Owners of electric cars often park where there is no wall charger: at a relative's house, a holiday let or a rented drive. They need a portable lead that charges the car from an ordinary UK household socket. It is a Mode 2 charging cable, so it carries its own control and protection. It lives in the boot, is unrolled in the rain, is dragged over gravel and is sometimes run over.

The user plugs in, connects the car and walks away. Without a phone, they must be able to see whether there is power, whether the car is charging and whether something is wrong. They may change the plug's fuse, and nothing else. This is a middle-priced product: cost counts, but not before safety.

| Need | Target or limit |
|---|---|
| Supply | BS 1363 outlet with 13 A fused plug, 230 V, 50 Hz |
| Charging current | 10 A continuous |
| Vehicle side | Type 2 inlet, IEC 62196-2 |
| Lead between wall plug and vehicle connector | at least 5 m |
| Wall outlet | up to 0.6 m above ground; no rigid weight hanging from the plug; the other outlet of a 146 mm twin plate stays usable |
| Largest rigid part, for stowing | 260 x 120 x 80 mm |
| Mass, complete | at most 2.2 kg |
| Any housing left on the ground in use | bears a car's wheel, 5,000 N (IEC 62752) |
| Pull on a cable at any entry | 100 N |
| Force to push the connector home | under 100 N |
| Earth leakage | trips at 30 mA AC, 6 mA DC |
| Weather | IP54 in use and stowed, the wall plug under shelter; -25 to +40 C |
| Yearly volume | 30,000 |

---

**Where the electronics go**

Four demands pull against each other: a 10 A load that runs for hours, rain, a wheel of 5,000 N, and a mass limit of which 5 m of cable takes more than half. I start with the place of the control circuit.

It could sit in the wall plug, which would save a housing and two cable entries. But two relays, a supply, a leakage sensor and the spacing between mains and low voltage need a board of about 74 x 150 mm. With walls that is some 80 mm wide, and a twin plate gives each outlet only 73 mm. It would also hang from the socket. So the circuit goes in a box in the lead, lying on the ground. The cord is 735 mm from the box's clamp to the plug's tail, enough for an outlet at 0.6 m. The plug stays 51 mm wide.

The vehicle cable has 2.5 mm2 mains cores. With 1.5 mm2, about 8.7 m of copper out and back would lose 10² x 0.0172 x 8.7 / 1.5 = 10.0 W. With 2.5 mm2 it loses 6.0 W, which matters when the spare length lies coiled. The short cord keeps 1.5 mm2, protected by the plug's 13 A fuse.

**A roof for a wheel**

The box is 202 x 90 x 57 mm, its base in flame-retardant PC-ABS and its lid in flame-retardant, glass-filled polycarbonate. Its roof spans about 76 mm between the side walls. If the wheel spreads its load over the span and 150 mm of length, the moment is 5,000 x 76 / 8 = 47,500 N·mm. A plain 3 mm roof would see 47,500 / (150 x 3² / 6) = 211 MPa, against a strength near 55 in PC-ABS and about 100 in the polycarbonate. A solid roof would have to be about 6 mm thick in the first, or 4.4 mm in the second, with no margin at all and before the window is cut out. It would sink and cool slowly in the mould.

I keep 3 mm under the overlay and run 2.1 mm ribs from wall to wall, 11.5 mm deep. At 15 mm pitch, 150 mm of roof would hold ten of them, and the same moment makes about 49 MPa, with the ribs' draft counted. Over the display board they can only be 8.5 mm deep, so there they stand in closer pairs on either side of the display. Two lengthwise ribs tie them together. But these four low ribs carry 48 mm of roof, and the same sum gives them about 63 MPa, and about 78 MPa once the window, a lamp's hole and the lens's seat are cut out. PC-ABS would fall short of that by 23 MPa, so the lid's polycarbonate has 20% glass, though it is dearer and more brittle.

The seam lies 40 mm up. A 1.5 mm tongue on the base presses a 2 mm silicone gasket in a 3 mm groove, a squeeze of 25%, and the rims meet as the stop. Six M3 screws rise from below into brass inserts, and rubber plugs cover them. The cables enter through 18 mm holes with rubber grommets. Behind each, a steel saddle flattens the jacket by 15%, so a pull goes into the base and not into the terminals.

The power board lies low on six bosses, with mains and low voltage on separate sides. Live and neutral pass through the leakage sensor together, and live goes on through a load sensor. Six stamped terminals take ring lugs under M3 screws and spring washers, so both cables can be wired after the board is in. A small board under the roof carries a display and three lamps. They show through one clear lens beneath a 0.2 mm printed overlay.

**The vehicle connector**

The standard fixes the mouth. The nose is glass-filled nylon, with sockets for live, neutral, earth and two pilots; two power positions stay empty. The earth socket's tip lies 8 mm behind the rim, the power sockets 10 mm and the pilots 13 mm. Earth therefore makes first, and the pilot breaks first, so the relays can open before the power contacts part.

Each socket is turned brass with spring fingers, silver plated. An O-ring seals it in the nose, and a screwed plate behind the flanges takes the thrust. The O-ring cord of 1.5 mm sits in a gap of 1.2 mm, squeezed 20%.

A straight handle could be moulded as one tube with a single core. I want the cable to leave 24 degrees downward, with finger grooves, and no core can be drawn out of that shape. So the handle is two PC-ABS shells parted on the middle plane. A tongue squeezes two silicone strips by 20%, and six tapping screws enter from one side. The cable is clamped in the lower shell, and a ribbed boot closes the tail. A soft cap on a tether keeps the mouth clean and dry.

**The wall plug**

A rewirable plug would be cheap, but the user has no reason to open it, and long charging at 10 A can overheat a worn socket. I want a thermistor next to both the live and the neutral pin, and that calls for a sealed, moulded plug.

A PBT carrier is moulded round the three pins and forms the 9 mm sleeves on live and neutral. The fuse lies in it, held by two bronze clips. An inner cover welded over the fuse well keeps out the melt of the next shots. A soft inner moulding then fills the room round joints and cores, and the outer body goes over that. The fuse comes out through the pin face on its snap-in cover, so it can only be reached with the plug out of the wall.

**Making it, at 30,000 a year**

This volume pays for injection moulds for the housings and progressive dies for terminals, saddles and clips. Most walls are about 3 mm, but the lid's sides are 4.4 mm and the nose's shroud over 5 mm, so both need a check for sink before the moulds are cut. Faces along the pull get draft, and slides form the cable entries and the nose's lock openings. Grommets, gasket and seals are moulded in rubber or silicone. Sockets are turned. Pins are milled from brass bar. Overlay, lens and labels are cut on steel-rule dies. Cables, screws, O-rings, lugs, sensors, fuse and display are bought.

**Order of assembly**

Grommets and boot go on the cables before anything is crimped. The plug is built and moulded on its cord. The power board is screwed into the base, and the cord is brought in, lugged down and clamped. The vehicle cable's cores are threaded through the retaining plate and crimped in the sockets, which are then loaded into the nose. Nose, boot and cable are laid in the lower shell and the upper shell closes them. The vehicle cable is then wired into the box. The lid, with display and gasket, is plugged in while lying beside the base, and closed last.

**Check against the brief**

- Supply and vehicle faces: to be tested with gauges. Pins and contacts have the standards' sizes and places; the depth of the nose's towers, 6 mm behind the rim, needs the closest look.
- 10 A continuous: to be tested. I estimate 4 W lost in the box and some 10 K of warming.
- Length: met, 735 + 174 + 4,180 mm = 5.1 m.
- Outlet: met. From 0.6 m the cord reaches the ground with about 150 mm to spare, only cord hangs from the plug, and the plug is 51 mm wide.
- Largest rigid part: met. The box with grommets is 211 x 90 x 57 mm; the capped connector is about 234 x 100 x 70 mm, or 110 mm high with the cap's soft tab.
- Mass: not shown yet. The sum gives about 2.14 kg, only 0.06 kg under the limit, with rubber guessed at 1.3 g/cm3; it needs the cable maker's weight per metre, and must be checked on the scales. The vehicle cable has 8 mm2 of copper and about 146 mm2 of rubber, so 4.35 m weighs 0.31 + 0.83 = 1.14 kg, and all the rest about 1.0 kg. Another 0.7 m of cable would add 0.18 kg and miss the limit. A thinner cable would be lighter but run warmer, and I keep the copper; if the mass comes out over, the jacket must get thinner.
- Wheel: to be tested. By the sum the roof sees 78 MPa over the display, against about 100 for the glass-filled lid. As that is more brittle than PC-ABS, it must be tested cold as well, with the wheel over the display, where the ribs are lowest. The sum leaves out the weld line behind the window, so the mould's gate must be placed to keep it off those ribs. PC-ABS would sag by up to 2.4 mm; the glass raises the stiffness from about 2,600 to 5,800 MPa, so I expect about 2.4 x 2,600 / 5,800 = 1.1 mm.
- Cable pull and insertion force: to be tested.
- Leakage trip: the sensor is rated 30 mA AC and 6 mA DC; the whole trip is to be tested.
- IP54 and -25 to +40 C: to be tested. The joints of box and connector have squeezed seals, and the overlay's adhesive seals the lens; the plug's fuse cover has no seal, so the plug must stay dry.
- Visible state: three lamps and a display cover it, but charging lights red and a fault yellow, so these two colours must be swapped.
- Nothing but the fuse for the user: missed. Under their rubber plugs, the screws of both box and handle yield to a household screwdriver; they need security heads.
- Volume: met for the moulds, as 30,000 a year is one set per 4 minutes of a single shift, and a shot takes about one; assembly must be timed. Cost: not costed, and needs quotes.

I see three weak spots, and all are still open. The lid's lip outside the gasket groove is only 1.1 to 1.2 mm thick and must be watched in the first mouldings, the more so with glass in the melt; if it fills short or cracks, the lid's wall must grow. Where the vehicle cable enters the box, the earth core is shorter than live and neutral, and only its extra slack, about 15 mm against at most 5 mm, makes it part after them. A pull with the saddle loose must prove that, or its bow must be longer. The live and neutral pins neck down to 4.95 x 2.6 mm under their sleeves. Necks of 4.35 x 2 mm would have only about half the strength against bending, 4.35 x 2² / 6 = 2.9 mm3 against 4.95 x 2.6² / 6 = 5.6 mm3. The sleeve is 0.63 mm at its thinnest, and its moulding, wear and insulation need a test. So do side knocks on the plug, as a pin that snaps can leave live metal in the outlet.

design.py (build123d, millimetres) builds the pieces and their assembly, and ends with product, the parts list, where each made piece names the folder of its shop programs. Its other words: bodies: what moves as one, the first standing still; joins: how the copies of a body hold; order: each copy with the way it comes from, and how far; show: about six seconds of the product at work; yearly: how many are made in a year; spec: the ratings, loads, sizes and flows of such a product; harnesses: wires and cables with their ends, holds and runs, cut to length. Part 1 of 2:

FILE: design.py
"""Mode 2 portable EV charging cable, 230 V 10 A: UK plug, control box, 5 m cable, Type 2 connector and cap."""
import functools
from math import copysign, cos, exp, log1p, pi, radians, sin, tan

from build123d import *


DRAFT, CUT = 0.6, Mode.SUBTRACT
CORD_D, CABLE_D, FILM, SQUEEZE = 8.5, 14, 0.2, 0.15  # squeeze of grommets and clamps on a jacket
LEAD_IN = 0.8  # where a jacket is pushed into rubber
TAP_D, TAP_CLEAR, BOSS_D = 2.5, 3.2, 6.5  # for 2.9 tapping screws

# Control box: x across, y along, the cord's end at -y
BOX_L, BOX_W, BOX_H, WAIST, BOW, BOX_R = 200, 92.5, 57, 84.5, 1, 14
SEAM, WALL, LID_WALL, BOX_DRAFT, CROWN_R, EDGE_R = 40, 2.8, 4.4, 2, 500, 2.5
PANEL_Z, PANEL_Y, PANEL_W, PANEL_R, BEVEL = 54.5, (-80.5, 0, 64), (49, 61, 65), 20, (2.3, 6.5)
WINDOW, WINDOW_Y, LAMP, LAMPS = (35, 18), -45, 4, [(x, -62) for x in (-12, 0, 12)]
LENS, LENS_Y, LENS_T = (41, 36, 4), -50, 1.5
GROOVE, TONGUE, GASKET = (1.2, 3.2, 3), (1.6, WALL, 1.5), (1.35, 3.05, 2)  # in from the seam's edge, and high
CORNER_SCREWS, WAIST_SCREWS = [(x, y) for x in (-33, 33) for y in (-88, 88)], [(-31, 5), (31, 5)]
CASE_SCREWS, WELL_D, WELL_TOP, TOWER_D, INSERT, WELL_PLUG = CORNER_SCREWS + WAIST_SCREWS, 7, SEAM - 3, 10.8, (4, 6), (7.9, 5)
ENTRY_Z, ENTRY_D, GROMMET_D = 20, 18, 28
SADDLE, SADDLE_T, SADDLE_W, SADDLE_HOLES, CLAMP_Y, JACKET_ENDS = (3.6, -45, 2.4, 45, 8.5), 1.9, 10, 13, 87, (-79, 75)
SADDLE_RISE = 3 * SADDLE_T * (1 - cos(radians(SADDLE[3]))) + SADDLE[2] * sin(radians(SADDLE[3]))
RATING_LABEL = (50, 90, 3)
RIB_T, DEEP_RIBS, LOW_RIBS, LONG_RIB_X = 2.1, [-88, -74, -18, -7, *range(5, 81, 15)], [-66, -58, -32, -26], 21  # the roof bears a car's wheel
NIB_D, NIBS = 2.2, 36  # they grip the gasket in its groove

# Boards and what stands on them
PCB_T, POWER_PCB, POWER_Z = 1.6, (74, 150, 3), 10
POWER_SCREWS = [(x, y) for x in (-32, 32) for y in (-70, -6, 70)]
DISPLAY_PCB, DISPLAY_Y, DISPLAY_Z = (58, 50, 3), -46, 41
DISPLAY_SCREWS = [(x, DISPLAY_Y + y) for x in (-24, 24) for y in (-20, 20)]
DISPLAY, DISPLAY_PINS = (38, 22, 3), [(-17.5, WINDOW_Y + 2.54 * (k - 1.5)) for k in range(4)]
TERMINAL, TERMINAL_T, TERMINAL_W, TERMINAL_H, TERMINAL_PIN = (4.5, -90, 6.2), 1.9, 9, 7, (2.8, 3.7)  # pin: wide, hole
TERMINALS = {"L in": (17.5, -64.5, 0, 195), "N in": (-17.5, -64.5, 0, 345), "PE in": (-29, 24, 90, 305),  # x, y, turn, the lug's heading
             "L out": (26, -18.5, 0, 100), "N out": (-26, -18.5, 0, 80), "PE out": (-29, 47, 90, 95)}
TERMINAL_M, TERMINAL_COLLAR, LUG_T, LUG_L, LUG_AXIS, WASHER_T = 3, 1.3, 0.8, 11, 2, 0.5
SENSORS = {"leakage": (0, 58, 28, 12, 4), "load": (12, 34, 20, 8.5, 2)}  # x, y, outside, window, pins
SENSOR_T, SENSOR_PITCH = 10, 4
PILOT_TERMINAL, POWER_HEADER, PLUG_HEADER, DISPLAY_HEADER = (27, 54), (2, 18), (-14, 16), (0, -26)
LAMP_SPACER = (4, 3.2, 5)
STANDOFF_AT, STANDOFF_HOLE, STANDOFF_FOOT, STANDOFF_H, STANDOFF_EYE = (-16, -0.5), 3, 5, 19, 5  # it carries the cord's earth and sense cores over the mains parts
PRONGS_AT, PRONG_GAP, PRONG_T, PRONG_NIB = (17, 5, SEAM - 2), 3.7, 1.8, 0.2  # under a rib of the lid, for the display's lead
BOARD_TOP = POWER_Z + PCB_T

# Nose, IEC 62196-2 type 2 female: z out of its mouth, flat at +y
WELL_R, WELL_FLAT, WELL_DEPTH, TOWER_TOP = 25.8, 18.8, 35.5, -6  # the towers are set back to clear the floors of the inlet's bores
POWER, EARTH, EMPTY, PILOTS = [(16, 0), (-16, 0)], [(0, 0)], [(8, -13.9), (-8, -13.9)], [(-8, 11.2), (8, 11.2)]  # L1, N; PE; L2, L3; CP, PP
SHROUD_R, SHROUD_FLAT, FLANGE_R, FLANGE_FLAT, FLANGE_Z = 31.5, 24.2, 34.5, 27, (-35, -39)
LOCK, LOCK_Z = (7, 10), -11
COLLAR_D, NOSE_BACK, NOSE_FLOOR, SEAL_CORD = 46, -45.5, 3, 2
# the earth socket's tip leads, the pilots' lag
SOCKETS = {"power": dict(at=POWER, tower=13.8, pin=6, body=8.5, tip=-10, bore=5.7, deep=25, wire=2.4),
           "earth": dict(at=EARTH, tower=13.8, pin=6, body=8.5, tip=-8, bore=5.7, deep=27, wire=2.4),
           "pilot": dict(at=PILOTS, tower=9.3, pin=3, body=5, tip=-13, bore=2.7, deep=5, wire=1.2)}
SOCKET_END, BARREL_D, SOCKET_FLANGE, SOCKET_FLOAT, RING_CORD, RING_SEAT = -57, 4, 2, 0.3, 1.5, 4.3
FINGER_ROOT, LIP_L, SLIT, RELIEF_D, FORK, FORK_MOUTH = -31, 3, 0.5, 6.2, 3.175, 1.587
PLATE_T, PLATE_FLAT, PLATE_SCREWS = 3, 22.4, EMPTY + [(0, 17.5)]

# Handle: x out of the mouth, y toward the finger grooves, parted on z = 0
# rows: x and y of its back, lean, height, half width, what the flat takes off the oval
HANDLE = [(-39, -27, 0, 61.5, 34.5, 7), (-50, -27, 0, 62.5, 34.5, 7), (-62, -27, 0, 63.5, 34.5, 7), (-73, -27, 0, 64.5, 33.5, 7),
          (-83, -25, 0, 62.5, 30, 6), (-92, -22.5, 1, 55, 25, 4), (-101, -19.5, 3, 45.5, 21, 3), (-111, -16, 6, 44, 19.5, 2),
          (-120, -12.5, 9, 40, 18.5, 2), (-129, -8.5, 12, 34.5, 18.5, 2), (-139, -4.5, 15, 36.5, 18.5, 2), (-149, -0.5, 18, 31.5, 18.5, 2),
          (-159, 4, 21, 36, 19, 2), (-169, 8.5, 23, 34, 19.5, 2), (-179, 13.5, 24, 35.5, 20.5, 2), (-189, 19.5, 24, 39.5, 21.5, 2),
          (-197, 26.5, 24, 40, 21, 2), (-203, 33.5, 24, 35.5, 18.5, 1)]
SHELL_WALL, FRONT_WALL, REAR_WALL, BOOT_FROM_BACK = 2.7, 4, 4, 17
SHELL_TIES = {(-66, -15): -90, (-66, 26): 90, (-111, 17.5): 95, (-156, 11.2): -110, (-185.5, 26.8): -125, (-179.3, 52.2): 45}  # screw: toward its wall
SHELL_SCREWS, SHELL_SEAT = list(SHELL_TIES), 4
RIM, SHELL_GROOVE, SHELL_TONGUE, SHELL_SEAL = 4, (1.3, 2.8, 2.5), (1.5, 2.6, 1.3), (1.45, 2.65, 1.5)  # in from the seam's edge, and high
HANDLE_CLAMP, BUTTON_AT, BUTTON = (-91, 2), (-52.6, 38.9), (4, 8, 1.8)  # button: neck, head, its height
LABEL, LABEL_X, LABEL_Y = (29, 25, 2), -58, -26.7
BOOT_L, BOOT_D, BOOT_NECK, BOOT_BORE, BOOT_GROOVES = 33, (29, 22), 23, CABLE_D - 0.9, (4, 3.6)  # grooves: count, pitch

# Cap: z into its mouth, flat at +y
CAP_R, CAP_FLAT, CAP_H, CAP_WALL, CAP_BEAD, CAP_TAB = 34, 27.5, 37, 2.4, 11, (10, 2.5)
TETHER = [(1, -32, 1.2, 0), (0, -44, 1.2, 0), (-2, -52, -1.5, 0), (-7, -61, 9.5, 0), (-13, -71, 19, 0), (-17, -77, 17, 0),  # x, y, z, twist
          (-13, -100, 23, 15), (-9.9, -118, 24.9, 23), (-9.9, -136, 25.6, 23)]
TETHER_W, TETHER_T, EYE_AT, EYE_D = 11, 2.4, (-9.9, -130.2), 5.6

# Mains plug, BS 1363: z out of its back, y toward the earth pin, live at +x
PIN_PITCH, PIN_TIP, PIN_TOP, CRIMP_TOP, PIN_HOLE, RIVET = 22.2, 1.4, 9.5, 14, (2, 11.7), (2.2, 1.9, 3.4, 0.6)  # rivet: across, off centre, its head
PINS = {"line": dict(at=(PIN_PITCH / 2, 0), size=(6.35, 4), out=17.7, top=PIN_TOP, neck=(-9, 3), depth=0.7),
        "neutral": dict(at=(-PIN_PITCH / 2, 0), size=(6.35, 4), out=17.7, top=CRIMP_TOP, neck=(-9, 3), depth=0.7),
        "earth": dict(at=(0, PIN_PITCH), size=(4, 8), out=22.7, top=CRIMP_TOP, neck=(0.5, 4.5), depth=0.4)}
PLUG_FOOT = [(24.5, -11.6, 10), (25.5, 7, 20), (22, 17, 20), (22, 32.2, 10)]  # half outlines: x, y, radius
PLUG_GRIP = [(20, -9.7, 7), (19.8, 6, 30), (21.8, 21, 15), (21.5, 32, 9)]
PLUG_PAD = [(8.5, -8.5, 1), (8.5, 6, 22), (19.8, 22, 2), (18.5, 30.5, 8)]
PLUG_Z, TAIL_Z, TAIL_Y, TAIL_D, TAIL_SLOTS = (7, 18.5, 21), 13.5, (-10, -38), (14.5, 11.5), (4, 4.5)
CARRIER, CARRIER_Y, CARRIER_T, CARRIER_LIP, BOSS_TOP = (39, 38, 6), 11, 3.5, 1.5, 5.3
INNER_PAD, INNER_PAD_TOP = [(6.5, -6, 1), (6.5, 3, 10), (17, 21.5, 2), (16.5, 28, 4)], 18  # it covers the earth core and the splices
INNER, INNER_TOP, KEY_D, KEYS = (36, 36, 5), 15.8, (4, 6), [(-12.5, 23.5), (12.5, 23.5), (0, -2)]  # keys: shank and head
CORD_END, CORD_RING, THERMISTOR, THERMISTORS = -9, (10.2, 7.7, 3), (2.2, 2, 7), [(-9, -4.1), (9, -4.1)]  # thermistor: across, from, to
FUSE_D, FUSE_L, FUSE_X, FUSE_Y = 6.3, 25.4, -2, 10.1  # BS 1362 cartridge
FUSE_WELL, FUSE_BOX, FUSE_RIM, FUSE_ROOF = (27.2, 10), (30.4, 14), 11, 12.5
CLIP, CLIP_T, CLIP_W, CLIP_X, CLIP_NECK = (1.9, -100, 3, 40, 1), 0.46, 4.5, 9.5, 3.8
CLIPS = {"live": (FUSE_X + CLIP_X, [(-6, 3, 13.5, 9)]), "load": (FUSE_X - CLIP_X, [(-6, 3, 4.5, 11), (0, 6.6, 10, 11)])}  # x, the corners of its tags
WELD_AT, SPLICE_AT = (-2.5, 1.6, PIN_TOP + CLIP_T + 1.4), (-4.2, FUSE_Y, FUSE_ROOF + 2.7)  # the live core on the load clip's tag; the sense cores' splices
RIVET_HOLE = FUSE_Y, PIN_PITCH / 2 + RIVET[1] - CLIPS["live"][0]
FUSE_Z, REBATE, CATCH_Z, CATCH_W = PIN_TOP - FUSE_D / 2, 1.6, 7, 4
COVER_L, COVER_X, PRY, CRADLE_X, CRADLE_W, CRADLE_LIFT = 30.6, 0.7, (4.5, 4, 2.6), 4.75, 3, 0.25

FACE = Plane((0, 0, 0), x_dir=(0, 0, 1), z_dir=(1, 0, 0)).location
CONNECTOR = Pos(-311.5, -83.5, 30.6) * Rot(Z=-77.5) * Rot(Y=9.5) * Rot(X=-23.5)
CAP = Pos(-271.5, -154, CAP_R + 0.6) * Rot(Z=19) * FACE
PLUG = Pos(-150, -70, 23.5) * Rot(Z=6.5) * Rot(Y=-69.5) * Rot(X=6.5)
NOSE = CONNECTOR * FACE
CODING = NOSE * Pos(0, -7, NOSE_BACK - PLATE_T - 1.2) * Rot(Y=90)
TAIL = Pos(*HANDLE[-1][:2]) * Rot(Z=-HANDLE[-1][2]) * Pos(Y=BOOT_FROM_BACK)  # in the handle: on the boot's axis, x inward
CORD_L, CABLE_L = 735, 4180  # from the saddles in the box to the plug's tail and to the boot
COIL = [(21, 175), (77, 267), (59, 357),
        (1, 432), (-66, 488), (-153, 453), (-166, 362), (-141, 277), (-97, 193), (-13, 174), (29, 261), (11, 349), (-42, 424), (-117, 458),
        (-171, 370), (-187, 280), (-161, 199), (-81, 154), (8, 180), (59, 253), (33, 351), (-7, 430), (-106, 442), (-194, 476), (-251, 425),
        (-248, 329), (-191, 261), (-127, 198), (-42, 208), (8, 284), (-7, 377), (-62, 449), (-130, 506), (-214, 477), (-287, 421), (-300, 336),
        (-279, 248), (-235, 172), (-153, 147), (-75, 193), (-41, 275), (-60, 363), (-127, 424), (-209, 458), (-284, 415), (-303, 315), (-287, 212)]
CORD = [(-20, -138, 11), (-54, -161, 5), (-92, -166, 4.5), (-136, -148, 4.5), (-148, -119, 4.5), (-138, -97, 4.5), (-101, -82, 5), (-67, -98, 6),
        (-56, -127, 8), (-71, -155, 11), (-102, -169, 13), (-136, -154, 13), (-147, -125, 13), (-137, -102, 13), (-111, -94, 13), (-83, -107, 13),
        (-76, -133, 15), (-84, -155, 18), (-107, -163, 21.5), (-135, -151, 24)]

# Cores: net, size, colour, amps, and the pins at their two ends; signal cores that share a jacket with the mains are insulated for it
AMPS, CORD_WIRE, SENSE_WIRE, CABLE_WIRE, PILOT_WIRE = 10, "1.5 mm2", "0.25 mm2 PTFE 600 V", "2.5 mm2", "0.5 mm2 600 V"
CORD_CORES = [("L_IN", CORD_WIRE, "brown", AMPS, "live.1", "L.1"), ("N_IN", CORD_WIRE, "blue", AMPS, "neutral.1", "N.1"), ("PE", CORD_WIRE, "green-yellow", 0, "earth.1", "PE.1"),
              ("PLUG_HEAT", SENSE_WIRE, "grey", 0.001, "splice.1", "heat.1"), ("GND", SENSE_WIRE, "black", 0.001, "splice.2", "heat.2")]
CABLE_CORES = [("L_OUT", CABLE_WIRE, "brown", AMPS, "L.1", "L1.1"), ("N_OUT", CABLE_WIRE, "blue", AMPS, "N.1", "neutral.1"),
               ("PE", CABLE_WIRE, "green-yellow", 0, "PE.1", "earth.1"), ("PILOT", PILOT_WIRE, "white", 0.012, "pilot.1", "CP.1")]
THERMISTOR_LEADS = [[net, f"ntc{n}.{k}", f"splice.{k}", "AWG28 PTFE 600 V white", 0.001] for n in (1, 2) for k, net in enumerate(("PLUG_HEAT", "GND"), 1)]
CODING_LEADS = [["PE", "coding1.1", "earth.1", "0.34 mm2 black", 0.003], ["PP", "coding2.1", "PP.1", "0.34 mm2 black", 0.003]]
DISPLAY_WIRES = [("GND", "black", 0.02), ("+5V", "red", 0.05), ("SDA", "white", 0.001), ("SCL", "grey", 0.001),  # pin 1 to pin 1, and so on
                 ("LAMP1", "orange", 0.01), ("LAMP2", "violet", 0.01), ("LAMP3", "yellow", 0.01)]
BOX, NORTH, SOUTH, EAST, UP, UNDER = Location(), (0, 1, 0), (0, -1, 0), (1, 0, 0), (0, 0, 1), (0, 0, -1)


def rise(outline, z0, z1, at=((0, 0),), draft=DRAFT, mode=Mode.ADD):
    """Drafted bosses, ribs or cored holes that narrow from z0 toward z1. outline: a face, a diameter, or (x size, y size[, radius])."""
    if not isinstance(outline, Face):
        with BuildSketch() as sketch:
            Circle(outline / 2) if not isinstance(outline, tuple) else RectangleRounded(*outline) if len(outline) > 2 else Rectangle(*outline)
        outline = sketch.face()
    outline = outline if outline.normal_at().Z > 0 else -outline
    solid = Solid.extrude_taper(outline, (0, 0, abs(z1 - z0)), draft) if draft else Solid.extrude(outline, (0, 0, abs(z1 - z0)))
    solid = solid if solid.center().Z * (z1 - z0) > 0 else solid.mirror(Plane.XY)
    add([Pos(x, y, z0) * solid for x, y in at], mode=mode)


def turned(profile):
    """A solid of revolution about z from (radius, z) corners."""
    return Solid.revolve(Face(Wire.make_polygon([(r, 0, z) for r, z in profile])), 360, Axis.Z)


def bend_radius(t):
    return max(t, 1.4)


def folded(legs, t):
    """Section of a strip that is folded alike to both sides: flat, angle, flat, ... from the middle, underside at 0."""
    with BuildSketch(Plane.XZ) as section:
        with BuildLine():
            last = Line((0, t / 2), (legs[0], t / 2))
            for angle, length in zip(legs[1::2], legs[2::2]):
                last = JernArc(last @ 1, last % 1, bend_radius(t) + t / 2, angle)
                last = Line(last @ 1, last @ 1 + (last % 1) * length)
            mirror(about=Plane.YZ)
        trace(line_width=t)
    return section.sketch


def prism(outline, z0, z1, at=((0, 0),), draft=0):
    with BuildPart() as piece:
        rise(outline, z0, z1, at, draft)
    return piece.part


# ---- Control box

def bowed(widths, ys, bow, radius):
    """An outline with arched sides and ends and round corners, alike to both sides of x = 0."""
    with BuildSketch() as sketch:
        with BuildLine():
            for s in (-1, 1):
                ThreePointArc(*[(s * w / 2, y) for w, y in zip(widths, ys)])
            for w, y, s in ((widths[0], ys[0], -1), (widths[2], ys[2], 1)):
                ThreePointArc((-w / 2, y), (0, y + s * bow), (w / 2, y))
        make_face()
        fillet(sketch.vertices(), radius)
    return sketch.face()


def plan(inset=0.0):
    return bowed([w - 2 * inset for w in (BOX_W, WAIST, BOX_W)], (inset - BOX_L / 2, 0, BOX_L / 2 - inset), BOW, BOX_R - inset)


def band(outer, inner, height):
    """A ring that follows the seam."""
    return Solid.extrude(Face(plan(outer).outer_wire(), [plan(inner).outer_wire()]), (0, 0, height))


def panel(out=0.0, far=0.0):
    return bowed([w + 2 * out for w in PANEL_W], (PANEL_Y[0] - out, PANEL_Y[1], PANEL_Y[2] + max(out, far)), 0.3, PANEL_R + out)


def clamp_top(d):
    """Height of a saddle's seats above the axis of the cable that it grips."""
    return d / 2 * (1 - SQUEEZE) - SADDLE_RISE


def clamp_bed(d, floor):
    """Two gusseted screw bosses and a cradle rib for a cable along y, its axis on z = 0"""
    bosses = [(-SADDLE_HOLES, 0), (SADDLE_HOLES, 0)]
    with BuildPart() as bed:
        rise(BOSS_D, floor, clamp_top(d), bosses)
        rise((2 * SADDLE_HOLES, 2), floor, -d / 5)
        rise((1.8, 13), floor, -3, bosses)
        with Locations((0, 0, d / 2 * SQUEEZE)):
            Cylinder(d / 2, SADDLE_W, rotation=(90, 0, 0), mode=CUT)
        rise(TAP_D, clamp_top(d), floor, bosses, mode=CUT)
    return bed.part


CLAMPS = [(-CLAMP_Y, CORD_D), (CLAMP_Y, CABLE_D)]
END_WALL = BOX_L / 2 + BOW - (SEAM - ENTRY_Z) * tan(radians(BOX_DRAFT))


def make_base():
    with BuildPart() as base:
        rise(plan(), SEAM, 0, draft=BOX_DRAFT)
        fillet(base.edges().group_by(Axis.Z)[0], EDGE_R)
        add(Pos(Z=SEAM) * band(*TONGUE))
        with BuildPart(mode=CUT) as room:
            rise(plan(WALL), SEAM, WALL, draft=BOX_DRAFT)
            fillet(room.edges().group_by(Axis.Z)[0], WALL / 3)
        # screw towers tied to the walls, board bosses, clamp beds and the label's seat
        rise(TOWER_D, WALL, SEAM, CASE_SCREWS)
        rise((1.8, 7.5), WALL, SEAM - 8, [(x * 0.94, y * 1.07) for x, y in CORNER_SCREWS])
        rise((6.5, 1.8), WALL, SEAM - 8, [(x * 1.19, y) for x, y in WAIST_SCREWS])
        rise(WELL_D, 0, WELL_TOP, CASE_SCREWS, mode=CUT)
        rise(3.4, SEAM, WELL_TOP, CASE_SCREWS, draft=0, mode=CUT)
        rise(BOSS_D, WALL, POWER_Z, POWER_SCREWS)
        rise(TAP_D, POWER_Z, 1.5, POWER_SCREWS, mode=CUT)
        add([Pos(0, y, ENTRY_Z) * clamp_bed(d, WALL - ENTRY_Z) for y, d in CLAMPS])
        rise((CABLE_D, 1.8), WALL, ENTRY_Z - CABLE_D / 2, [(0, JACKET_ENDS[1] + 3)])  # the cable's jacket ends on this rest, off the board
        rise(tuple(v + 1 for v in RATING_LABEL), 0, FILM + 0.1, mode=CUT)
        with Locations([(0, s * END_WALL, ENTRY_Z) for s in (-1, 1)]):
            Cylinder(ENTRY_D / 2, 4 * WALL, rotation=(90, 0, 0), mode=CUT)
    return base.part


def crowned(inset, down, radius=0.0):
    """The lid's block, arched across its width."""
    with BuildPart() as block:
        rise(plan(inset), SEAM - 0.1 * inset, BOX_H + 1, draft=BOX_DRAFT)
        with Locations((0, 0, BOX_H - CROWN_R)):
            Cylinder(CROWN_R - down, 2 * BOX_L, rotation=(90, 0, 0), mode=Mode.INTERSECT)
        if radius:
            fillet(block.faces().sort_by(Axis.Z)[-1].edges(), radius)
    return block.part


def recess(out):
    """The overlay's recess; its bevel is widest at the cable's end."""
    return Solid.make_loft([Pos(Z=PANEL_Z) * panel(out).outer_wire(), Pos(Z=BOX_H + 0.2) * panel(BEVEL[0] + out, BEVEL[1] + out).outer_wire()])


def wire_prongs():
    """They hang from a rib, round a lead along y, which is pressed in past their nibs"""
    half, top, tip = PRONG_GAP / 2, SEAM - PRONGS_AT[2], -2.5
    with BuildPart() as prongs:
        with BuildSketch(Plane.XZ):
            Polygon((half, top), (half + 0.05, -0.8), (half - PRONG_NIB, -1.6), (half + 0.5, tip), (half + PRONG_T - 0.2, tip), (half + PRONG_T, top), align=None)
            mirror(about=Plane.YZ)
        extrude(amount=RIB_T, both=True)
        rise((4 * PRONG_GAP, RIB_T - 0.4), top, tip, mode=Mode.INTERSECT)
    return prongs.part


def make_lid():
    with BuildPart() as lid:
        add(crowned(0, 0, EDGE_R))
        add(recess(0.3), mode=CUT)
        with BuildPart(mode=CUT):
            add(crowned(LID_WALL, WALL, WALL / 3) - Pos(Z=-3) * recess(1.5))
            # ribs from wall to wall, lower over the display board
            rise((BOX_W, RIB_T), PANEL_Z, SEAM, [(0, y) for y in DEEP_RIBS], mode=CUT)
            rise((BOX_W, RIB_T), PANEL_Z, DISPLAY_Z + PCB_T + 0.4, [(0, y) for y in LOW_RIBS], mode=CUT)
            rise((RIB_T, BOX_L + 2 * BOW), PANEL_Z, DISPLAY_Z + PCB_T + 0.4, [(-LONG_RIB_X, 0), (LONG_RIB_X, 0)], mode=CUT)
        add(Pos(*PRONGS_AT) * wire_prongs())
        add(Pos(Z=SEAM) * band(*GROOVE), mode=CUT)
        rise(WINDOW, PANEL_Z, SEAM, [(0, WINDOW_Y)], mode=CUT)
        rise(LAMP, PANEL_Z, SEAM, LAMPS, draft=0, mode=CUT)
        # the lens's seat, bosses for the inserts and for the display board
        rise(tuple(v + 0.4 for v in LENS), PANEL_Z, PANEL_Z - LENS_T, [(0, LENS_Y)], mode=CUT)
        rise(8.3, PANEL_Z - 0.5, SEAM, CASE_SCREWS)
        rise(INSERT[0], SEAM, SEAM + INSERT[1], CASE_SCREWS, draft=0, mode=CUT)
        rise(INSERT[0] - 0.4, SEAM, PANEL_Z - 2.1, CASE_SCREWS, mode=CUT)
        rise(BOSS_D, PANEL_Z - 0.5, DISPLAY_Z + PCB_T, DISPLAY_SCREWS)
        rise(TAP_D, DISPLAY_Z, PANEL_Z - 2.1, DISPLAY_SCREWS, mode=CUT)
    return lid.part


def make_gasket():
    middle = plan((GASKET[0] + GASKET[1]) / 2).outer_wire()
    with BuildPart() as gasket:
        add(band(*GASKET))
        rise(NIB_D, GASKET[2], GASKET[2] / 2, [tuple(middle @ (k / NIBS))[:2] for k in range(NIBS)], draft=3)
    return gasket.part


def make_overlay():
    with BuildPart() as overlay:
        rise(panel(), 0, FILM, draft=0)
        rise(WINDOW, 0, FILM, [(0, WINDOW_Y)], draft=0, mode=CUT)
        rise((LAMP, LAMP), 0, FILM, LAMPS, draft=0, mode=CUT)
    return overlay.part


def make_lens():
    return prism(LENS, 0, LENS_T)


def make_rating_label():
    return prism(RATING_LABEL, 0, FILM)


def grommet_bore(d):
    """Its radius, such that the rubber between jacket and wall is squeezed."""
    return ENTRY_D / 2 + 0.2 - (ENTRY_D - d) / 2 / (1 - SQUEEZE)


def grommet(d):
    """Its stepped face stands on z = 0; the bore grips the jacket, and a bead snaps in behind the wall."""
    bore, neck, face = grommet_bore(d), ENTRY_D / 2 + 0.2, GROMMET_D / 2
    with BuildPart() as piece:
        add(turned([(bore, -WALL - 3), (neck - 0.5, -WALL - 3), (neck + 1.3, -WALL - 0.8), (neck + 1.3, -WALL), (neck, -WALL), (neck, 0), (face, 0),
                    (face, 1.8), (face - 2.2, 3.6), (face - 2.6, 5.2), (face - 3.8, 5.2), (face - 4.4, 4.6), (bore + LEAD_IN, 4.6), (bore, 4.6 - 2 * LEAD_IN)]))
    return piece.part


def make_cord_grommet():
    return grommet(CORD_D)


def make_cable_grommet():
    return grommet(CABLE_D)


def make_screw_plug():
    radius, length = WELL_PLUG[0] / 2, WELL_PLUG[1]
    return turned([(0, 0), (radius, 0), (radius - 0.05, length - 1.4), (radius - 0.9, length), (0, length)])


def make_saddle():
    with BuildPart() as saddle:
        extrude(folded(SADDLE, SADDLE_T), SADDLE_W / 2, dir=(0, 1, 0), both=True)
        rise(TAP_CLEAR, -SADDLE_RISE - 1, 0, [(-SADDLE_HOLES, 0), (SADDLE_HOLES, 0)], draft=0, mode=CUT)
    return saddle.part


def make_terminal():
    with BuildPart() as terminal:
        extrude(folded(TERMINAL, TERMINAL_T), TERMINAL_W / 2, dir=(0, 1, 0), both=True)
        rise((20, TERMINAL_W), TERMINAL_T - TERMINAL_H, -20, [(0, s * (TERMINAL_W + TERMINAL_PIN[0]) / 2) for s in (-1, 1)], draft=0, mode=CUT)
        rise(TERMINAL_M + TERMINAL_T, 0, -TERMINAL_COLLAR, draft=0)
        rise(TERMINAL_M, TERMINAL_T, -2, draft=0, mode=CUT)  # tapped
    return terminal.part


def terminal_pins(x, y, turn, _):
    reach = TERMINAL[0] + bend_radius(TERMINAL_T) + TERMINAL_T / 2
    return [(x + s * reach * cos(radians(turn)), y + s * reach * sin(radians(turn))) for s in (-1, 1)]


def sensor_pins(x, y, outside, window, count):
    return [(x + SENSOR_PITCH * (k - (count - 1) / 2), y) for k in range(count)]


def lamp_pins(x, y):
    return [(x - 1.27, y), (x + 1.27, y)]


def board(outline, centre, holes):
    with BuildPart() as pcb:
        rise(outline, 0, PCB_T, [centre], draft=0)
        for d, places in holes:
            rise(d, 0, PCB_T, places, draft=0, mode=CUT)
    return pcb.part


def make_power_board():
    bay = TOWER_D + 1.6
    return board(POWER_PCB, (0, 0), [((2 * bay, bay, 6), [(x + copysign(bay / 2, x), y) for x, y in WAIST_SCREWS]), (TAP_CLEAR, POWER_SCREWS), (STANDOFF_HOLE, [STANDOFF_AT]),
                                     *[(TERMINAL_PIN[1], terminal_pins(*t)) for t in TERMINALS.values()], *[(1, sensor_pins(*s)) for s in SENSORS.values()]])


def make_display_board():
    return board(DISPLAY_PCB, (0, DISPLAY_Y), [(TAP_CLEAR, DISPLAY_SCREWS), (1, DISPLAY_PINS), *[(0.9, lamp_pins(*p)) for p in LAMPS]])


# ---- Vehicle connector

def dee(radius, flat, corner=5.0):
    """The Type 2 outline: a circle with a flat at +y."""
    with BuildSketch() as sketch:
        Circle(radius)
        split(bisect_by=Plane.XZ.offset(-flat))
        fillet([v for v in sketch.vertices() if v.Y > flat - 0.01], corner)
    return sketch.face()


def lock_openings():
    """The cutters of the lock openings, to the right, on the flat and to the left."""
    return [Rot(Z=turn) * Pos(reach + 25, 0, LOCK_Z) * Rot(Y=-90) * Solid.extrude_taper(Face.make_rect(LOCK[1] + 0.9, LOCK[0] + 0.9), (0, 0, 31), 1)
            for turn, reach in ((0, SHROUD_R), (90, SHROUD_FLAT), (180, SHROUD_R))]


def well():
    return prism(dee(WELL_R + 0.35, WELL_FLAT + 0.35, 2), 0, -WELL_DEPTH, draft=DRAFT)


def make_nose():
    floor = -WELL_DEPTH - NOSE_FLOOR
    with BuildPart() as nose:
        rise(dee(FLANGE_R, FLANGE_FLAT, 8), FLANGE_Z[1], FLANGE_Z[0])
        fillet(nose.edges().group_by(Axis.Z)[-1], 1)
        rise(dee(SHROUD_R, SHROUD_FLAT, 6), FLANGE_Z[0], 0)
        fillet(nose.faces().filter_by(Plane.XY).sort_by(Axis.Z)[1].inner_wires()[0].edges(), 1.2)
        chamfer(nose.edges().group_by(Axis.Z)[-1], 0.8)
        add([well(), *lock_openings()], mode=CUT)
        # collar for the seal, sleeves for the sockets and screw bosses
        rise(COLLAR_D, FLANGE_Z[1], NOSE_BACK, draft=0)
        rise(COLLAR_D - 4, NOSE_BACK, floor, mode=CUT)
        rise(BOSS_D + 1.5, floor, NOSE_BACK, PLATE_SCREWS)
        for s in SOCKETS.values():
            rise(s["tower"], -WELL_DEPTH, TOWER_TOP, s["at"])
            rise(s["body"] + 5.4, floor, NOSE_BACK, s["at"])
            rise(s["pin"] + 0.6, TOWER_TOP, s["tip"], s["at"], draft=0, mode=CUT)
            rise(s["pin"] + 1.8, TOWER_TOP, TOWER_TOP - 0.7, s["at"], draft=45, mode=CUT)
            rise(s["body"] + 1.4, NOSE_BACK, s["tip"] + SOCKET_FLOAT, s["at"], mode=CUT)
            rise(s["body"] + 1.6 * RING_CORD, NOSE_BACK, NOSE_BACK + RING_SEAT, s["at"], draft=0, mode=CUT)
            rise(s["body"] + 2 * RING_CORD + 0.2, NOSE_BACK, NOSE_BACK + 1.2, s["at"], draft=20, mode=CUT)  # leads the O-ring in
        rise(SOCKETS["power"]["tower"], -WELL_DEPTH, TOWER_TOP, EMPTY)
        rise(SOCKETS["power"]["pin"] + 0.9, TOWER_TOP, -WELL_DEPTH, EMPTY, mode=CUT)
        rise(SOCKETS["power"]["pin"] + 1.8, TOWER_TOP, TOWER_TOP - 0.7, EMPTY, draft=45, mode=CUT)
        rise(TAP_D, NOSE_BACK, NOSE_BACK + 7.8, PLATE_SCREWS, mode=CUT)
    return nose.part


def socket_profile(s):
    """Radius and z of a socket's outside, from its mouth at z = 0: fingers, flange, crimp barrel."""
    body, flange, back, end = s["body"] / 2, s["body"] / 2 + 1.1, NOSE_BACK - s["tip"], SOCKET_END - s["tip"]
    return [(body - 0.3, 0), (body, -0.3), (body, back + SOCKET_FLANGE), (flange, back + SOCKET_FLANGE), (flange, back), (BARREL_D / 2, back), (BARREL_D / 2, end)]


def socket(s):
    outside, bore, wire, point = socket_profile(s), s["bore"] / 2, s["wire"] / 2, tan(radians(31))
    end, root = outside[-1][1], FINGER_ROOT - s["tip"]
    with BuildPart() as piece:
        add(turned([(0, end + 8 + wire * point), (0, -s["deep"] - bore * point), (bore, -s["deep"]), (bore, -0.4), (bore + 0.4, 0),
                    *outside, (wire, end), (wire, end + 8)]))
        if s["pin"] > FORK:  # four fingers, relieved behind the lip that grips the pin
            add(turned([(0, -LIP_L), (bore, -LIP_L), (RELIEF_D / 2, -LIP_L - 1), (RELIEF_D / 2, root - 0.5), (bore, root - 0.75), (0, root - 0.75)]), mode=CUT)
            with Locations(Rot(), Rot(Z=90)):
                Box(2 * s["body"], SLIT, -2 * root, mode=CUT)
        else:  # a fork of two fingers
            with BuildSketch(Plane.YZ):
                SlotCenterPoint((0, (root - LIP_L - FORK / 2) / 2), (0, root), FORK)
                Rectangle(FORK_MOUTH, 2 * LIP_L + FORK)
            extrude(amount=s["body"], both=True, mode=CUT)
    return piece.part


def make_power_socket():
    return socket(SOCKETS["power"])


def make_earth_socket():
    return socket(SOCKETS["earth"])


def make_pilot_socket():
    return socket(SOCKETS["pilot"])


def make_retaining_plate():
    with BuildPart() as plate:
        rise(COLLAR_D + 4.6, 0, FLANGE_Z[1] - FRONT_WALL - 0.26 - NOSE_BACK)
        rise(COLLAR_D + 0.3, 3, 0, mode=CUT)
        rise((20, 10), 3, 0, [(0, PLATE_FLAT)], mode=CUT)
        rise(COLLAR_D + 8, 0, -PLATE_T)
        rise(dee(FLANGE_R, PLATE_FLAT), -PLATE_T, 3, draft=0, mode=Mode.INTERSECT)
        rise(BARREL_D + 0.4, 0, -PLATE_T, POWER + EARTH + PILOTS, draft=0, mode=CUT)
        rise(TAP_CLEAR, 0, -PLATE_T, PLATE_SCREWS, draft=0, mode=CUT)
    return plate.part


def handle_section(x, y, lean, height, half, flat, inset):
    """Half an oval from the back to the belly, blended into a flat on the back. It reaches a little below the parting."""
    plane = Plane((x, y, 0), x_dir=(sin(radians(lean)), cos(radians(lean)), 0), z_dir=(cos(radians(lean)), -sin(radians(lean)), 0))
    points, below = [], 0.5 + inset / 4
    for turn in (k * pi / 20 for k in range(21)):
        reach = (half if turn < pi / 2 else height + flat - half) - inset
        across, up = half - inset - flat - reach * cos(turn), (half - inset + below) * sin(turn)
        points.append(plane.from_local_coords((inset + 1.2 * log1p(exp(across / 1.2)) + up * cos(turn) * tan(radians(1.2)), up - below)))
    return Wire([Edge.make_spline(points, parameters=list(range(21))), Edge.make_line(points[-1], points[0])])


def handle_rows():
    """A row between each two keeps the loft fair."""
    beyond = lambda a, b: [2 * u - v for u, v in zip(a, b)]
    given, rows = [beyond(*HANDLE[:2]), *HANDLE, beyond(*HANDLE[:-3:-1])], [HANDLE[0]]
    for four in zip(given, given[1:], given[2:], given[3:]):
        rows += [[(9 * (b + c) - a - d) / 16 for a, b, c, d in zip(*four)], four[2]]
    return rows


@functools.cache
def hull(inset=0.0):
    """The handle's outside, or a body inset from it."""
    return Solid.make_loft([handle_section(*row, inset) for row in handle_rows()])


def hollow():
    """The handle's inside. Toward the seam the wall swells to a rim, which keeps its width where back or belly slope"""
    rows, sections = handle_rows(), []
    across = lambda row: Vector(sin(radians(row[2])), cos(radians(row[2])))
    edge = lambda row, side: Vector(*row[:2]) + across(row) * row[3] * side
    for before, row, after in zip(rows[:1] + rows, rows, rows[1:] + rows[-1:]):
        back, belly = (RIM / (edge(after, side) - edge(before, side)).normalized().cross(across(row)).length - SHELL_WALL for side in (0, 1))
        x, y, _ = edge(row, 0) + across(row) * back
        sections.append(handle_section(x, y, row[2], row[3] - back - belly, *row[4:], SHELL_WALL))
    return Solid.make_loft(sections)


FRONT, REAR = Plane.YZ.offset(FLANGE_Z[1]), Plane(TAIL * FACE)


def seam_outline(inset, z):
    """The handle's outline on its parting, moved in and raised."""
    sides, steps = section(hull(), Plane.XY).face().outer_wire().edges().filter_by(GeomType.BSPLINE), [k / 80 for k in range(81)]
    a, b = (Edge.make_spline([side @ t + Vector(0, 0, inset).cross(side % t) + (0, 0, z) for t in steps], parameters=steps) for side in sides)
    return Wire([a, Edge.make_line(a @ 1, b @ 0), b, Edge.make_line(b @ 1, a @ 0)])


def openings():
    """The seats of the nose's O-ring and collar, and of the boot's neck"""
    seal, collar = COLLAR_D / 2 + 0.8 * SEAL_CORD, COLLAR_D / 2 + 0.15
    return [FRONT * turned([(0, 1), (seal, 1), (seal, -2.8), (collar, -2.8), (collar, -7), (0, -7)]), Solid.make_cylinder(BOOT_NECK / 2, REAR_WALL + 2, REAR.offset(-1))]


def seam_band(outer, inner, height, z=0.0):
    """Two strips, along the back and the belly, that end on the nose's O-ring and on the boot"""
    big, small = (Solid.extrude(Face(seam_outline(d, z)), (0, 0, height)).split(FRONT.offset(-d), Keep.BOTTOM).split(REAR.offset(d)) for d in (outer, inner))
    return (big - small - openings()).solids().sort_by(Axis.Y)


@functools.cache
def shell():  # the hollow handle has a seam on its middle plane
    """What both halves of the handle have, above z = 0."""
    lean = lambda plane, angle: Plane(plane.origin, z_dir=plane.z_dir + Vector(0, 0, tan(radians(angle))))
    room = hollow().split(lean(FRONT.offset(-FRONT_WALL), DRAFT), Keep.BOTTOM).split(lean(REAR.offset(REAR_WALL), -DRAFT))
    seat, (neck, head, high) = LABEL[1] / 2 + 0.3, BUTTON
    with BuildPart() as half:
        add(hull())
        # the button for the cap's tether
        add(Pos(*BUTTON_AT) * Rot(X=-90) * turned([(0, -4.5), (neck / 2, -4.5), (neck / 2, 0), (head / 2, 0.1), (head / 2, 0.7), (neck / 2, high - 0.1), (0, high)]))
        for plane in (Plane.XY, -lean(FRONT.offset(-0.12), DRAFT), lean(REAR.offset(0.02), -DRAFT)):
            split(bisect_by=plane)
        add(room, mode=CUT)
        add(openings(), mode=CUT)
        rise((LABEL[0] + 0.8, 2), seat, 0, [(LABEL_X, LABEL_Y - 1 + seat * tan(radians(DRAFT)))], mode=CUT)
    return half.part


def ties():
    return [Pos(*at) * Rot(Z=turn) * prism((10, 2.1), 36, 0, [(7, 0)], DRAFT) for at, turn in SHELL_TIES.items()]


def make_upper_shell():
    with BuildPart() as bosses:
        add(ties())
        rise(BOSS_D + 0.6, 36, -1.5, SHELL_SCREWS)
        add(hull(SHELL_WALL / 2).fuse(Solid.make_box(250, 120, 2, Plane((-230, -40, -2)))), mode=Mode.INTERSECT)
        rise(TAP_D, -1.5, 36, SHELL_SCREWS, mode=CUT)
    with BuildPart() as upper:
        add([shell(), bosses.part, *seam_band(*SHELL_TONGUE, -SHELL_TONGUE[2])])
    return upper.part


def make_lower_shell():
    with BuildPart() as bosses:
        add(ties())
        rise(WELL_D + 3, 36, 0, SHELL_SCREWS)
        add(Pos(*HANDLE_CLAMP) * Rot(Z=90) * clamp_bed(CABLE_D, -27).mirror(Plane.XY))
        add(hull(SHELL_WALL / 2).fuse(Solid.make_box(250, 120, 5, Plane((-230, -40, -5)))), mode=Mode.INTERSECT)
    with BuildPart() as lower:
        add([shell(), bosses.part])
        add(seam_band(*SHELL_GROOVE), mode=CUT)
        rise(WELL_D + 0.3, 36, SHELL_SEAT, SHELL_SCREWS, mode=CUT)
        rise(BOSS_D + 0.1, 0, 1.5, SHELL_SCREWS, mode=CUT)
        rise(TAP_CLEAR, 0, SHELL_SEAT, SHELL_SCREWS, draft=0, mode=CUT)
        mirror(about=Plane.XY, mode=Mode.REPLACE)
    return lower.part


def make_back_seal():
    return seam_band(*SHELL_SEAL, -SHELL_GROOVE[2])[0]


def make_belly_seal():
    return seam_band(*SHELL_SEAL, -SHELL_GROOVE[2])[1]


def make_handle_label():
    return prism(LABEL, 0, FILM)


def make_boot():
    bore, neck, (root, tip), (count, pitch) = BOOT_BORE / 2, BOOT_NECK / 2 + 0.2, BOOT_D, BOOT_GROOVES
    with BuildPart() as boot:
        add(turned([(bore, REAR_WALL + 2.5), (neck + 1.5, REAR_WALL + 2.5), (neck + 1.5, REAR_WALL), (neck, REAR_WALL), (neck, 0), (root / 2, 0),
                    (tip / 2, -BOOT_L), (bore + LEAD_IN, -BOOT_L), (bore, 2 * LEAD_IN - BOOT_L)]))
        fillet(boot.edges().filter_by(GeomType.CIRCLE).group_by(Axis.Z)[0].sort_by(SortBy.RADIUS)[-1], 1.5)
        for z in (pitch * (k + 1) for k in range(count)):
            r = tip / 2 + (root - tip) / 2 * z / BOOT_L
            add(Pos(Z=z - BOOT_L) * turned([(r + 1, -0.9), (r + 1, 0.9), (r - 1.6, 0.5), (r - 1.6, -0.5)]), mode=CUT)
    return boot.part


def strap(width, low, high, rows=TETHER):
    """A band along the tether, its sides upright."""
    corners = ((-width / 2, low), (width / 2, low), (width / 2, high), (-width / 2, high))
    return Solid.make_loft([Wire.make_polygon([(x + u, y, z + v + u * tan(radians(twist))) for u, v in corners]) for x, y, z, twist in rows], ruled=True)


def make_cap():
    inside = CAP_R - CAP_WALL, CAP_FLAT - CAP_WALL
    with BuildPart() as room:
        rise(dee(*inside, 5), 0, CAP_H - 2.5)
        add(Pos(Z=CAP_BEAD) * Solid.extrude(Face(dee(CAP_R, CAP_FLAT).outer_wire(), [dee(SHROUD_R - 0.7, SHROUD_FLAT - 0.7, 6).outer_wire()]), (0, 0, 1.5)), mode=CUT)
    with BuildPart() as cap:
        rise(dee(CAP_R, CAP_FLAT, 8), 0, CAP_H, draft=1)
        fillet(cap.edges().group_by(Axis.Z)[-1], 2)
        rise(dee(CAP_R + 0.6, CAP_FLAT + 0.6, 8), 0, 2.5)
        rise(2 * CAP_TAB[0], 0, CAP_TAB[1], [(0, CAP_FLAT)])
        add(strap(TETHER_W, -TETHER_T / 2, TETHER_T / 2))
        with BuildPart(mode=CUT):  # its round end has an eye, which is stretched over the handle's button
            rise((2 * TETHER_W, TETHER_W), 0, CAP_H, [(EYE_AT[0], EYE_AT[1] - TETHER_W / 2 - 1.2)], draft=0)
            rise(TETHER_W + 0.2, 0, CAP_H, [EYE_AT], draft=0, mode=CUT)
            rise(EYE_D, 0, CAP_H, [EYE_AT], draft=0)
        add(room.part, mode=CUT)
    return cap.part


# ---- Mains plug

def pin(kind):
    p = PINS[kind]
    with BuildPart() as piece:
        rise(p["size"], p["top"], PIN_TIP - p["out"], draft=0)
        rise(p["size"], PIN_TIP - p["out"], -p["out"], draft=30)
        rise((20, 20), *p["neck"], draft=0, mode=CUT)
        rise(tuple(v - 2 * p["depth"] for v in p["size"]), *p["neck"], draft=0)
    return piece.part


def crimp_pin(kind):
    """Its core lies in a cross hole, and is crimped by an indent from the pin's end"""
    return pin(kind) - Pos(Z=PIN_HOLE[1]) * Cylinder(PIN_HOLE[0] / 2, 20, rotation=(0, 90, 0))


def make_line_pin():
    """Its end is riveted over the live clip's tag"""
    d, x, head, high = RIVET
    with BuildPart() as piece:
        add(pin("line"))
        rise(d, PIN_TOP, PIN_TOP + CLIP_T, [(x, 0)], draft=0)
        rise(head, PIN_TOP + CLIP_T, PIN_TOP + CLIP_T + high, [(x, 0)], draft=0)
    return piece.part


def make_neutral_pin():
    return crimp_pin("neutral")


def make_earth_pin():
    return crimp_pin("earth")


FUSE_AT, LINE_PINS = [(FUSE_X, FUSE_Y)], [PINS[kind]["at"] for kind in ("line", "neutral")]


def plug_pins():
    return [Pos(*p["at"]) * pin(kind) for kind, p in PINS.items()]


def clip_place(kind):
    return Pos(CLIPS[kind][0], FUSE_Y, PIN_TOP) * Rot(Z=-90)

def tags(kind):
    """The outline of a clip's flat tags, which are pushed into notches of the fuse well's walls and fill them."""
    with BuildSketch() as sketch:
        for x0, y0, x1, y1 in CLIPS[kind][1]:
            with Locations(((x0 + x1) / 2, (y0 + y1) / 2)):
                Rectangle(x1 - x0, y1 - y0)
    return sketch.face()


def clip(kind):
    """A fuse clip with its axis along y"""
    with BuildPart() as piece:
        extrude(folded(CLIP, CLIP_T), CLIP_W / 2, dir=(0, 1, 0), both=True)
        rise((CLIP_NECK, CLIP_W), 0, CLIP_T, [(0, CLIP_W / 2)], draft=0)
        rise(tags(kind), 0, CLIP_T, draft=0)
    return piece.part


def make_live_clip():
    return clip("live") - prism(RIVET[0] + 0.1, 0, CLIP_T, [RIVET_HOLE])


def make_load_clip():
    return clip("load")


def carrier_plate():
    """The plug's body closes under its stepped edge"""
    with BuildPart() as plate:
        rise(CARRIER, CARRIER_T, CARRIER_LIP, [(0, CARRIER_Y)])
        rise(tuple(v - 2 * CARRIER_LIP for v in CARRIER[:2]) + CARRIER[2:], CARRIER_LIP, 0, [(0, CARRIER_Y)])
    return plate.part


def keys():
    """The inner moulding runs through the carrier into these three heads"""
    return prism(KEY_D[0], 0, CARRIER_T, KEYS, DRAFT) + prism(KEY_D[1], 0, CARRIER_LIP, KEYS, DRAFT)


def fuse_box(top):
    return prism(FUSE_BOX, CARRIER_T, top, FUSE_AT, DRAFT)


def carrier_form():
    """The pin carrier before the pins take their room"""
    line, earth = PINS["line"], PINS["earth"]
    with BuildPart() as carrier:
        add([carrier_plate() - keys(), fuse_box(FUSE_RIM)])
        rise(tuple(v + 0.05 for v in line["size"]), 0, line["neck"][0], LINE_PINS)
        rise((line["size"][0] + 2.4, 10), CARRIER_T, BOSS_TOP, [(x, y - 1.1) for x, y in LINE_PINS])
        rise(tuple(v + 3 for v in earth["size"]), CARRIER_T, BOSS_TOP, [earth["at"]])
        rise(THERMISTOR[0] + 0.1, BOSS_TOP, THERMISTOR[1], THERMISTORS, draft=0, mode=CUT)
        rise(FUSE_WELL, 0, PIN_TOP, FUSE_AT, mode=CUT)
        rise(FUSE_WELL, FUSE_RIM, PIN_TOP, FUSE_AT, mode=CUT)
        add([clip_place(kind) * prism(tags(kind), 0, FUSE_RIM - PIN_TOP) for kind in CLIPS], mode=CUT)
        # the fuse cover's seat and catches, and a pocket that lets a screwdriver under its end
        rise((COVER_L + 0.4, FUSE_WELL[1]), 0, REBATE, [(FUSE_X + COVER_X, FUSE_Y)], mode=CUT)
        rise((CATCH_W + 0.6, FUSE_WELL[1] + 1.2), FUSE_RIM, CATCH_Z, FUSE_AT, draft=0, mode=CUT)
        rise(PRY[:2], 0, PRY[2], [(FUSE_X + COVER_X + COVER_L / 2 + 0.75, FUSE_Y)], mode=CUT)
    return carrier.part


def make_pin_carrier():
    return carrier_form() - plug_pins()


def make_inner_cover():
    """It shuts the fuse well against the melt, props its walls, and clamps both clips' tags on them"""
    return fuse_box(FUSE_ROOF).split(Plane.XY.offset(PIN_TOP + CLIP_T)) - carrier_form()


def make_fuse_cover():
    side, bore, top = FUSE_WELL[1] / 2 - 0.2, FUSE_D / 2 + 0.05, PIN_TOP - 0.2
    with BuildPart() as cover:
        rise((COVER_L, 2 * side), 0, REBATE, [(COVER_X, 0)], draft=0)
        # the fuse slides into two cradles, and comes out with them
        rise((CRADLE_W, 2 * side), REBATE, top, [(-CRADLE_X, 0), (CRADLE_X, 0)])
        with Locations((0, 0, FUSE_Z + CRADLE_LIFT)):
            Cylinder(bore, FUSE_L, rotation=(0, 90, 0), mode=CUT)
        rise((FUSE_L, 0.7 * FUSE_D), top, FUSE_Z, mode=CUT)
        with BuildSketch(Plane.YZ):
            Polygon((side - 1.1, REBATE), (side, REBATE), (side + 0.06, CATCH_Z), (side + 0.55, CATCH_Z + 0.3), (side - 0.1, CATCH_Z + 1.8),
                    (side - 0.9, CATCH_Z + 1.8), align=None)
            mirror(about=Plane.YZ)
        extrude(amount=CATCH_W / 2, both=True)
    return cover.part


def on_cord(y):
    """On the cord's axis, z toward the tail."""
    return Pos(0, y, TAIL_Z) * Rot(X=90)


def plug_cord():
    """The cord's end with its crimped ring."""
    return on_cord(CORD_END) * (prism(CORD_D, 0, 60) + prism(CORD_RING[0], 0.5, 0.5 + CORD_RING[2]))


def inner_form():
    """The inner moulding's outside: a hump over the cord's ring, a pad over the cores, and two pockets that the body keys into"""
    with BuildPart() as form:
        rise(INNER, CARRIER_T, INNER_TOP, [(0, CARRIER_Y)])
        rise(plug_outline(INNER_PAD), INNER_TOP, INNER_PAD_TOP)
        add(on_cord(0) * prism(CORD_RING[0] + 1.6, 0, CORD_RING[2] + 1.7 - CORD_END))
        rise(KEY_D[1] - 1, INNER_PAD_TOP, CARRIER_T + 3, KEYS[:2], mode=CUT)
    return form.part


def embedded():
    """What the inner moulding flows round, besides the carrier and its cover. The room of the cores and leads is not cut from it"""
    return [Pos(*PINS["line"]["at"]) * make_line_pin(), *plug_pins()[1:], *[clip_place(kind) * clip(kind) for kind in CLIPS], plug_cord(),
            prism(THERMISTOR[0] + 0.1, *THERMISTOR[1:], THERMISTORS)]


def make_inner_moulding():
    """It fills all the room round the joints, cores and thermistors, so that nothing hollow bears the body's melt but the fuse well"""
    with BuildPart() as inner:
        add([inner_form(), keys()])
        for piece in (fuse_box(FUSE_ROOF), carrier_form(), *embedded()):
            add(piece, mode=CUT)
    return inner.part


def plug_outline(half):
    with BuildSketch() as sketch:
        corners = half + [(-x, y, r) for x, y, r in half[::-1]]
        Polygon(*[c[:2] for c in corners], align=None)
        for x, y, r in corners:
            fillet(sketch.vertices().sort_by_distance((x, y))[0], r)
    return sketch.face()


def make_plug_body():
    count, pitch = TAIL_SLOTS
    with BuildPart() as body:
        for half, z0, z1, draft, edge in zip((PLUG_FOOT, PLUG_GRIP, PLUG_PAD), (0, PLUG_Z[0] - 2, PLUG_Z[1] - 2), PLUG_Z, (1, 1.5, 2), (1.5, 1.8, 0.8)):
            with BuildPart(mode=Mode.ADD) as tier:
                rise(plug_outline(half), z0, z1, draft=draft)
                fillet(tier.edges().group_by(Axis.Z)[-1], edge)
        rise((17, 6, 2), 0, TAIL_Z + 6, [(0, TAIL_Y[0] + 1.5)], draft=1)
        add(Solid.make_cone(TAIL_D[0] / 2, TAIL_D[1] / 2, TAIL_Y[0] - TAIL_Y[1], Plane((0, TAIL_Y[0], TAIL_Z), z_dir=(0, -1, 0))))
        add(on_cord(TAIL_Y[0]) * prism(TAIL_D[0], 0, -2))
        slots = [(s * 5.5, TAIL_Y[1] + pitch * (k + 1)) for s in (-1, 1) for k in range(count)]
        for s in (-1, 1):
            rise((7, 1.9), TAIL_Z + 9 * s, TAIL_Z + 1.2 * s, slots, draft=1, mode=CUT)
        rise(1.6, PLUG_Z[2], INNER_PAD_TOP, [(0, 8)], draft=0, mode=CUT)  # left by the pin that holds the inner moulding down
        add(carrier_plate() + inner_form() + plug_cord(), mode=CUT)
    return body.part


# ---- Bought parts

def screw(d, length, head, high, point):
    return turned([(0, -length), (d / 2 - point[0], -length), (d / 2, point[1] - length), (d / 2, 0), (head / 2, 0), (head / 2, high * 0.45), (head * 0.3, high), (0, high)])


def tube(outside, bore, length):
    return turned([(bore / 2, 0), (outside / 2, 0), (outside / 2, length), (bore / 2, length)])


def o_ring(bore, cord):
    return Solid.make_torus((bore + cord) / 2, cord / 2)


def make_lug():
    with BuildPart() as lug:
        rise(6, 0, LUG_T, draft=0)
        rise((7, 3.6), 0, LUG_T, [(3.5, 0)], draft=0)
        rise(3.2, 0, LUG_T, draft=0, mode=CUT)
        add(Pos(LUG_L - 5, 0, LUG_AXIS) * Rot(Y=90) * tube(2 * LUG_AXIS - 0.2, 2.3, 5))
    return lug.part


def make_standoff():
    """A split dart snaps through the board; the bundle is pressed into the eye through its slit."""
    peg, foot, neck = STANDOFF_HOLE / 2 - 0.05, STANDOFF_FOOT / 2, STANDOFF_H - STANDOFF_EYE / 2 - 0.2
    with BuildPart() as standoff:
        add(turned([(0, -PCB_T - 3.2), (0.9, -PCB_T - 3.2), (peg + 0.5, -PCB_T - 0.6), (peg + 0.5, -PCB_T - 0.2), (peg, -PCB_T - 0.2),
                    (peg, 0), (foot, 0), (foot, 1), (1.6, 2), (1.6, neck), (0, neck)]))
        add(Pos(0, 2, STANDOFF_H) * Rot(X=90) * tube(STANDOFF_EYE + 2.4, STANDOFF_EYE, 4))
        rise((1.1, 6), 3, -PCB_T - 4, draft=0, mode=CUT)
        rise((0.5, 6), STANDOFF_H, STANDOFF_H + STANDOFF_EYE, draft=0, mode=CUT)
    return standoff.part


def sensor(x, y, outside, window, count):
    with BuildPart() as piece:
        rise((0.8 * outside, SENSOR_T), 0, outside / 4, draft=0)
        add(Pos(0, SENSOR_T / 2, outside / 2 + 0.5) * Rot(X=90) * tube(outside, window, SENSOR_T))
        rise(0.8, 0, -3, sensor_pins(0, 0, outside, window, count), draft=0)
    return piece.part
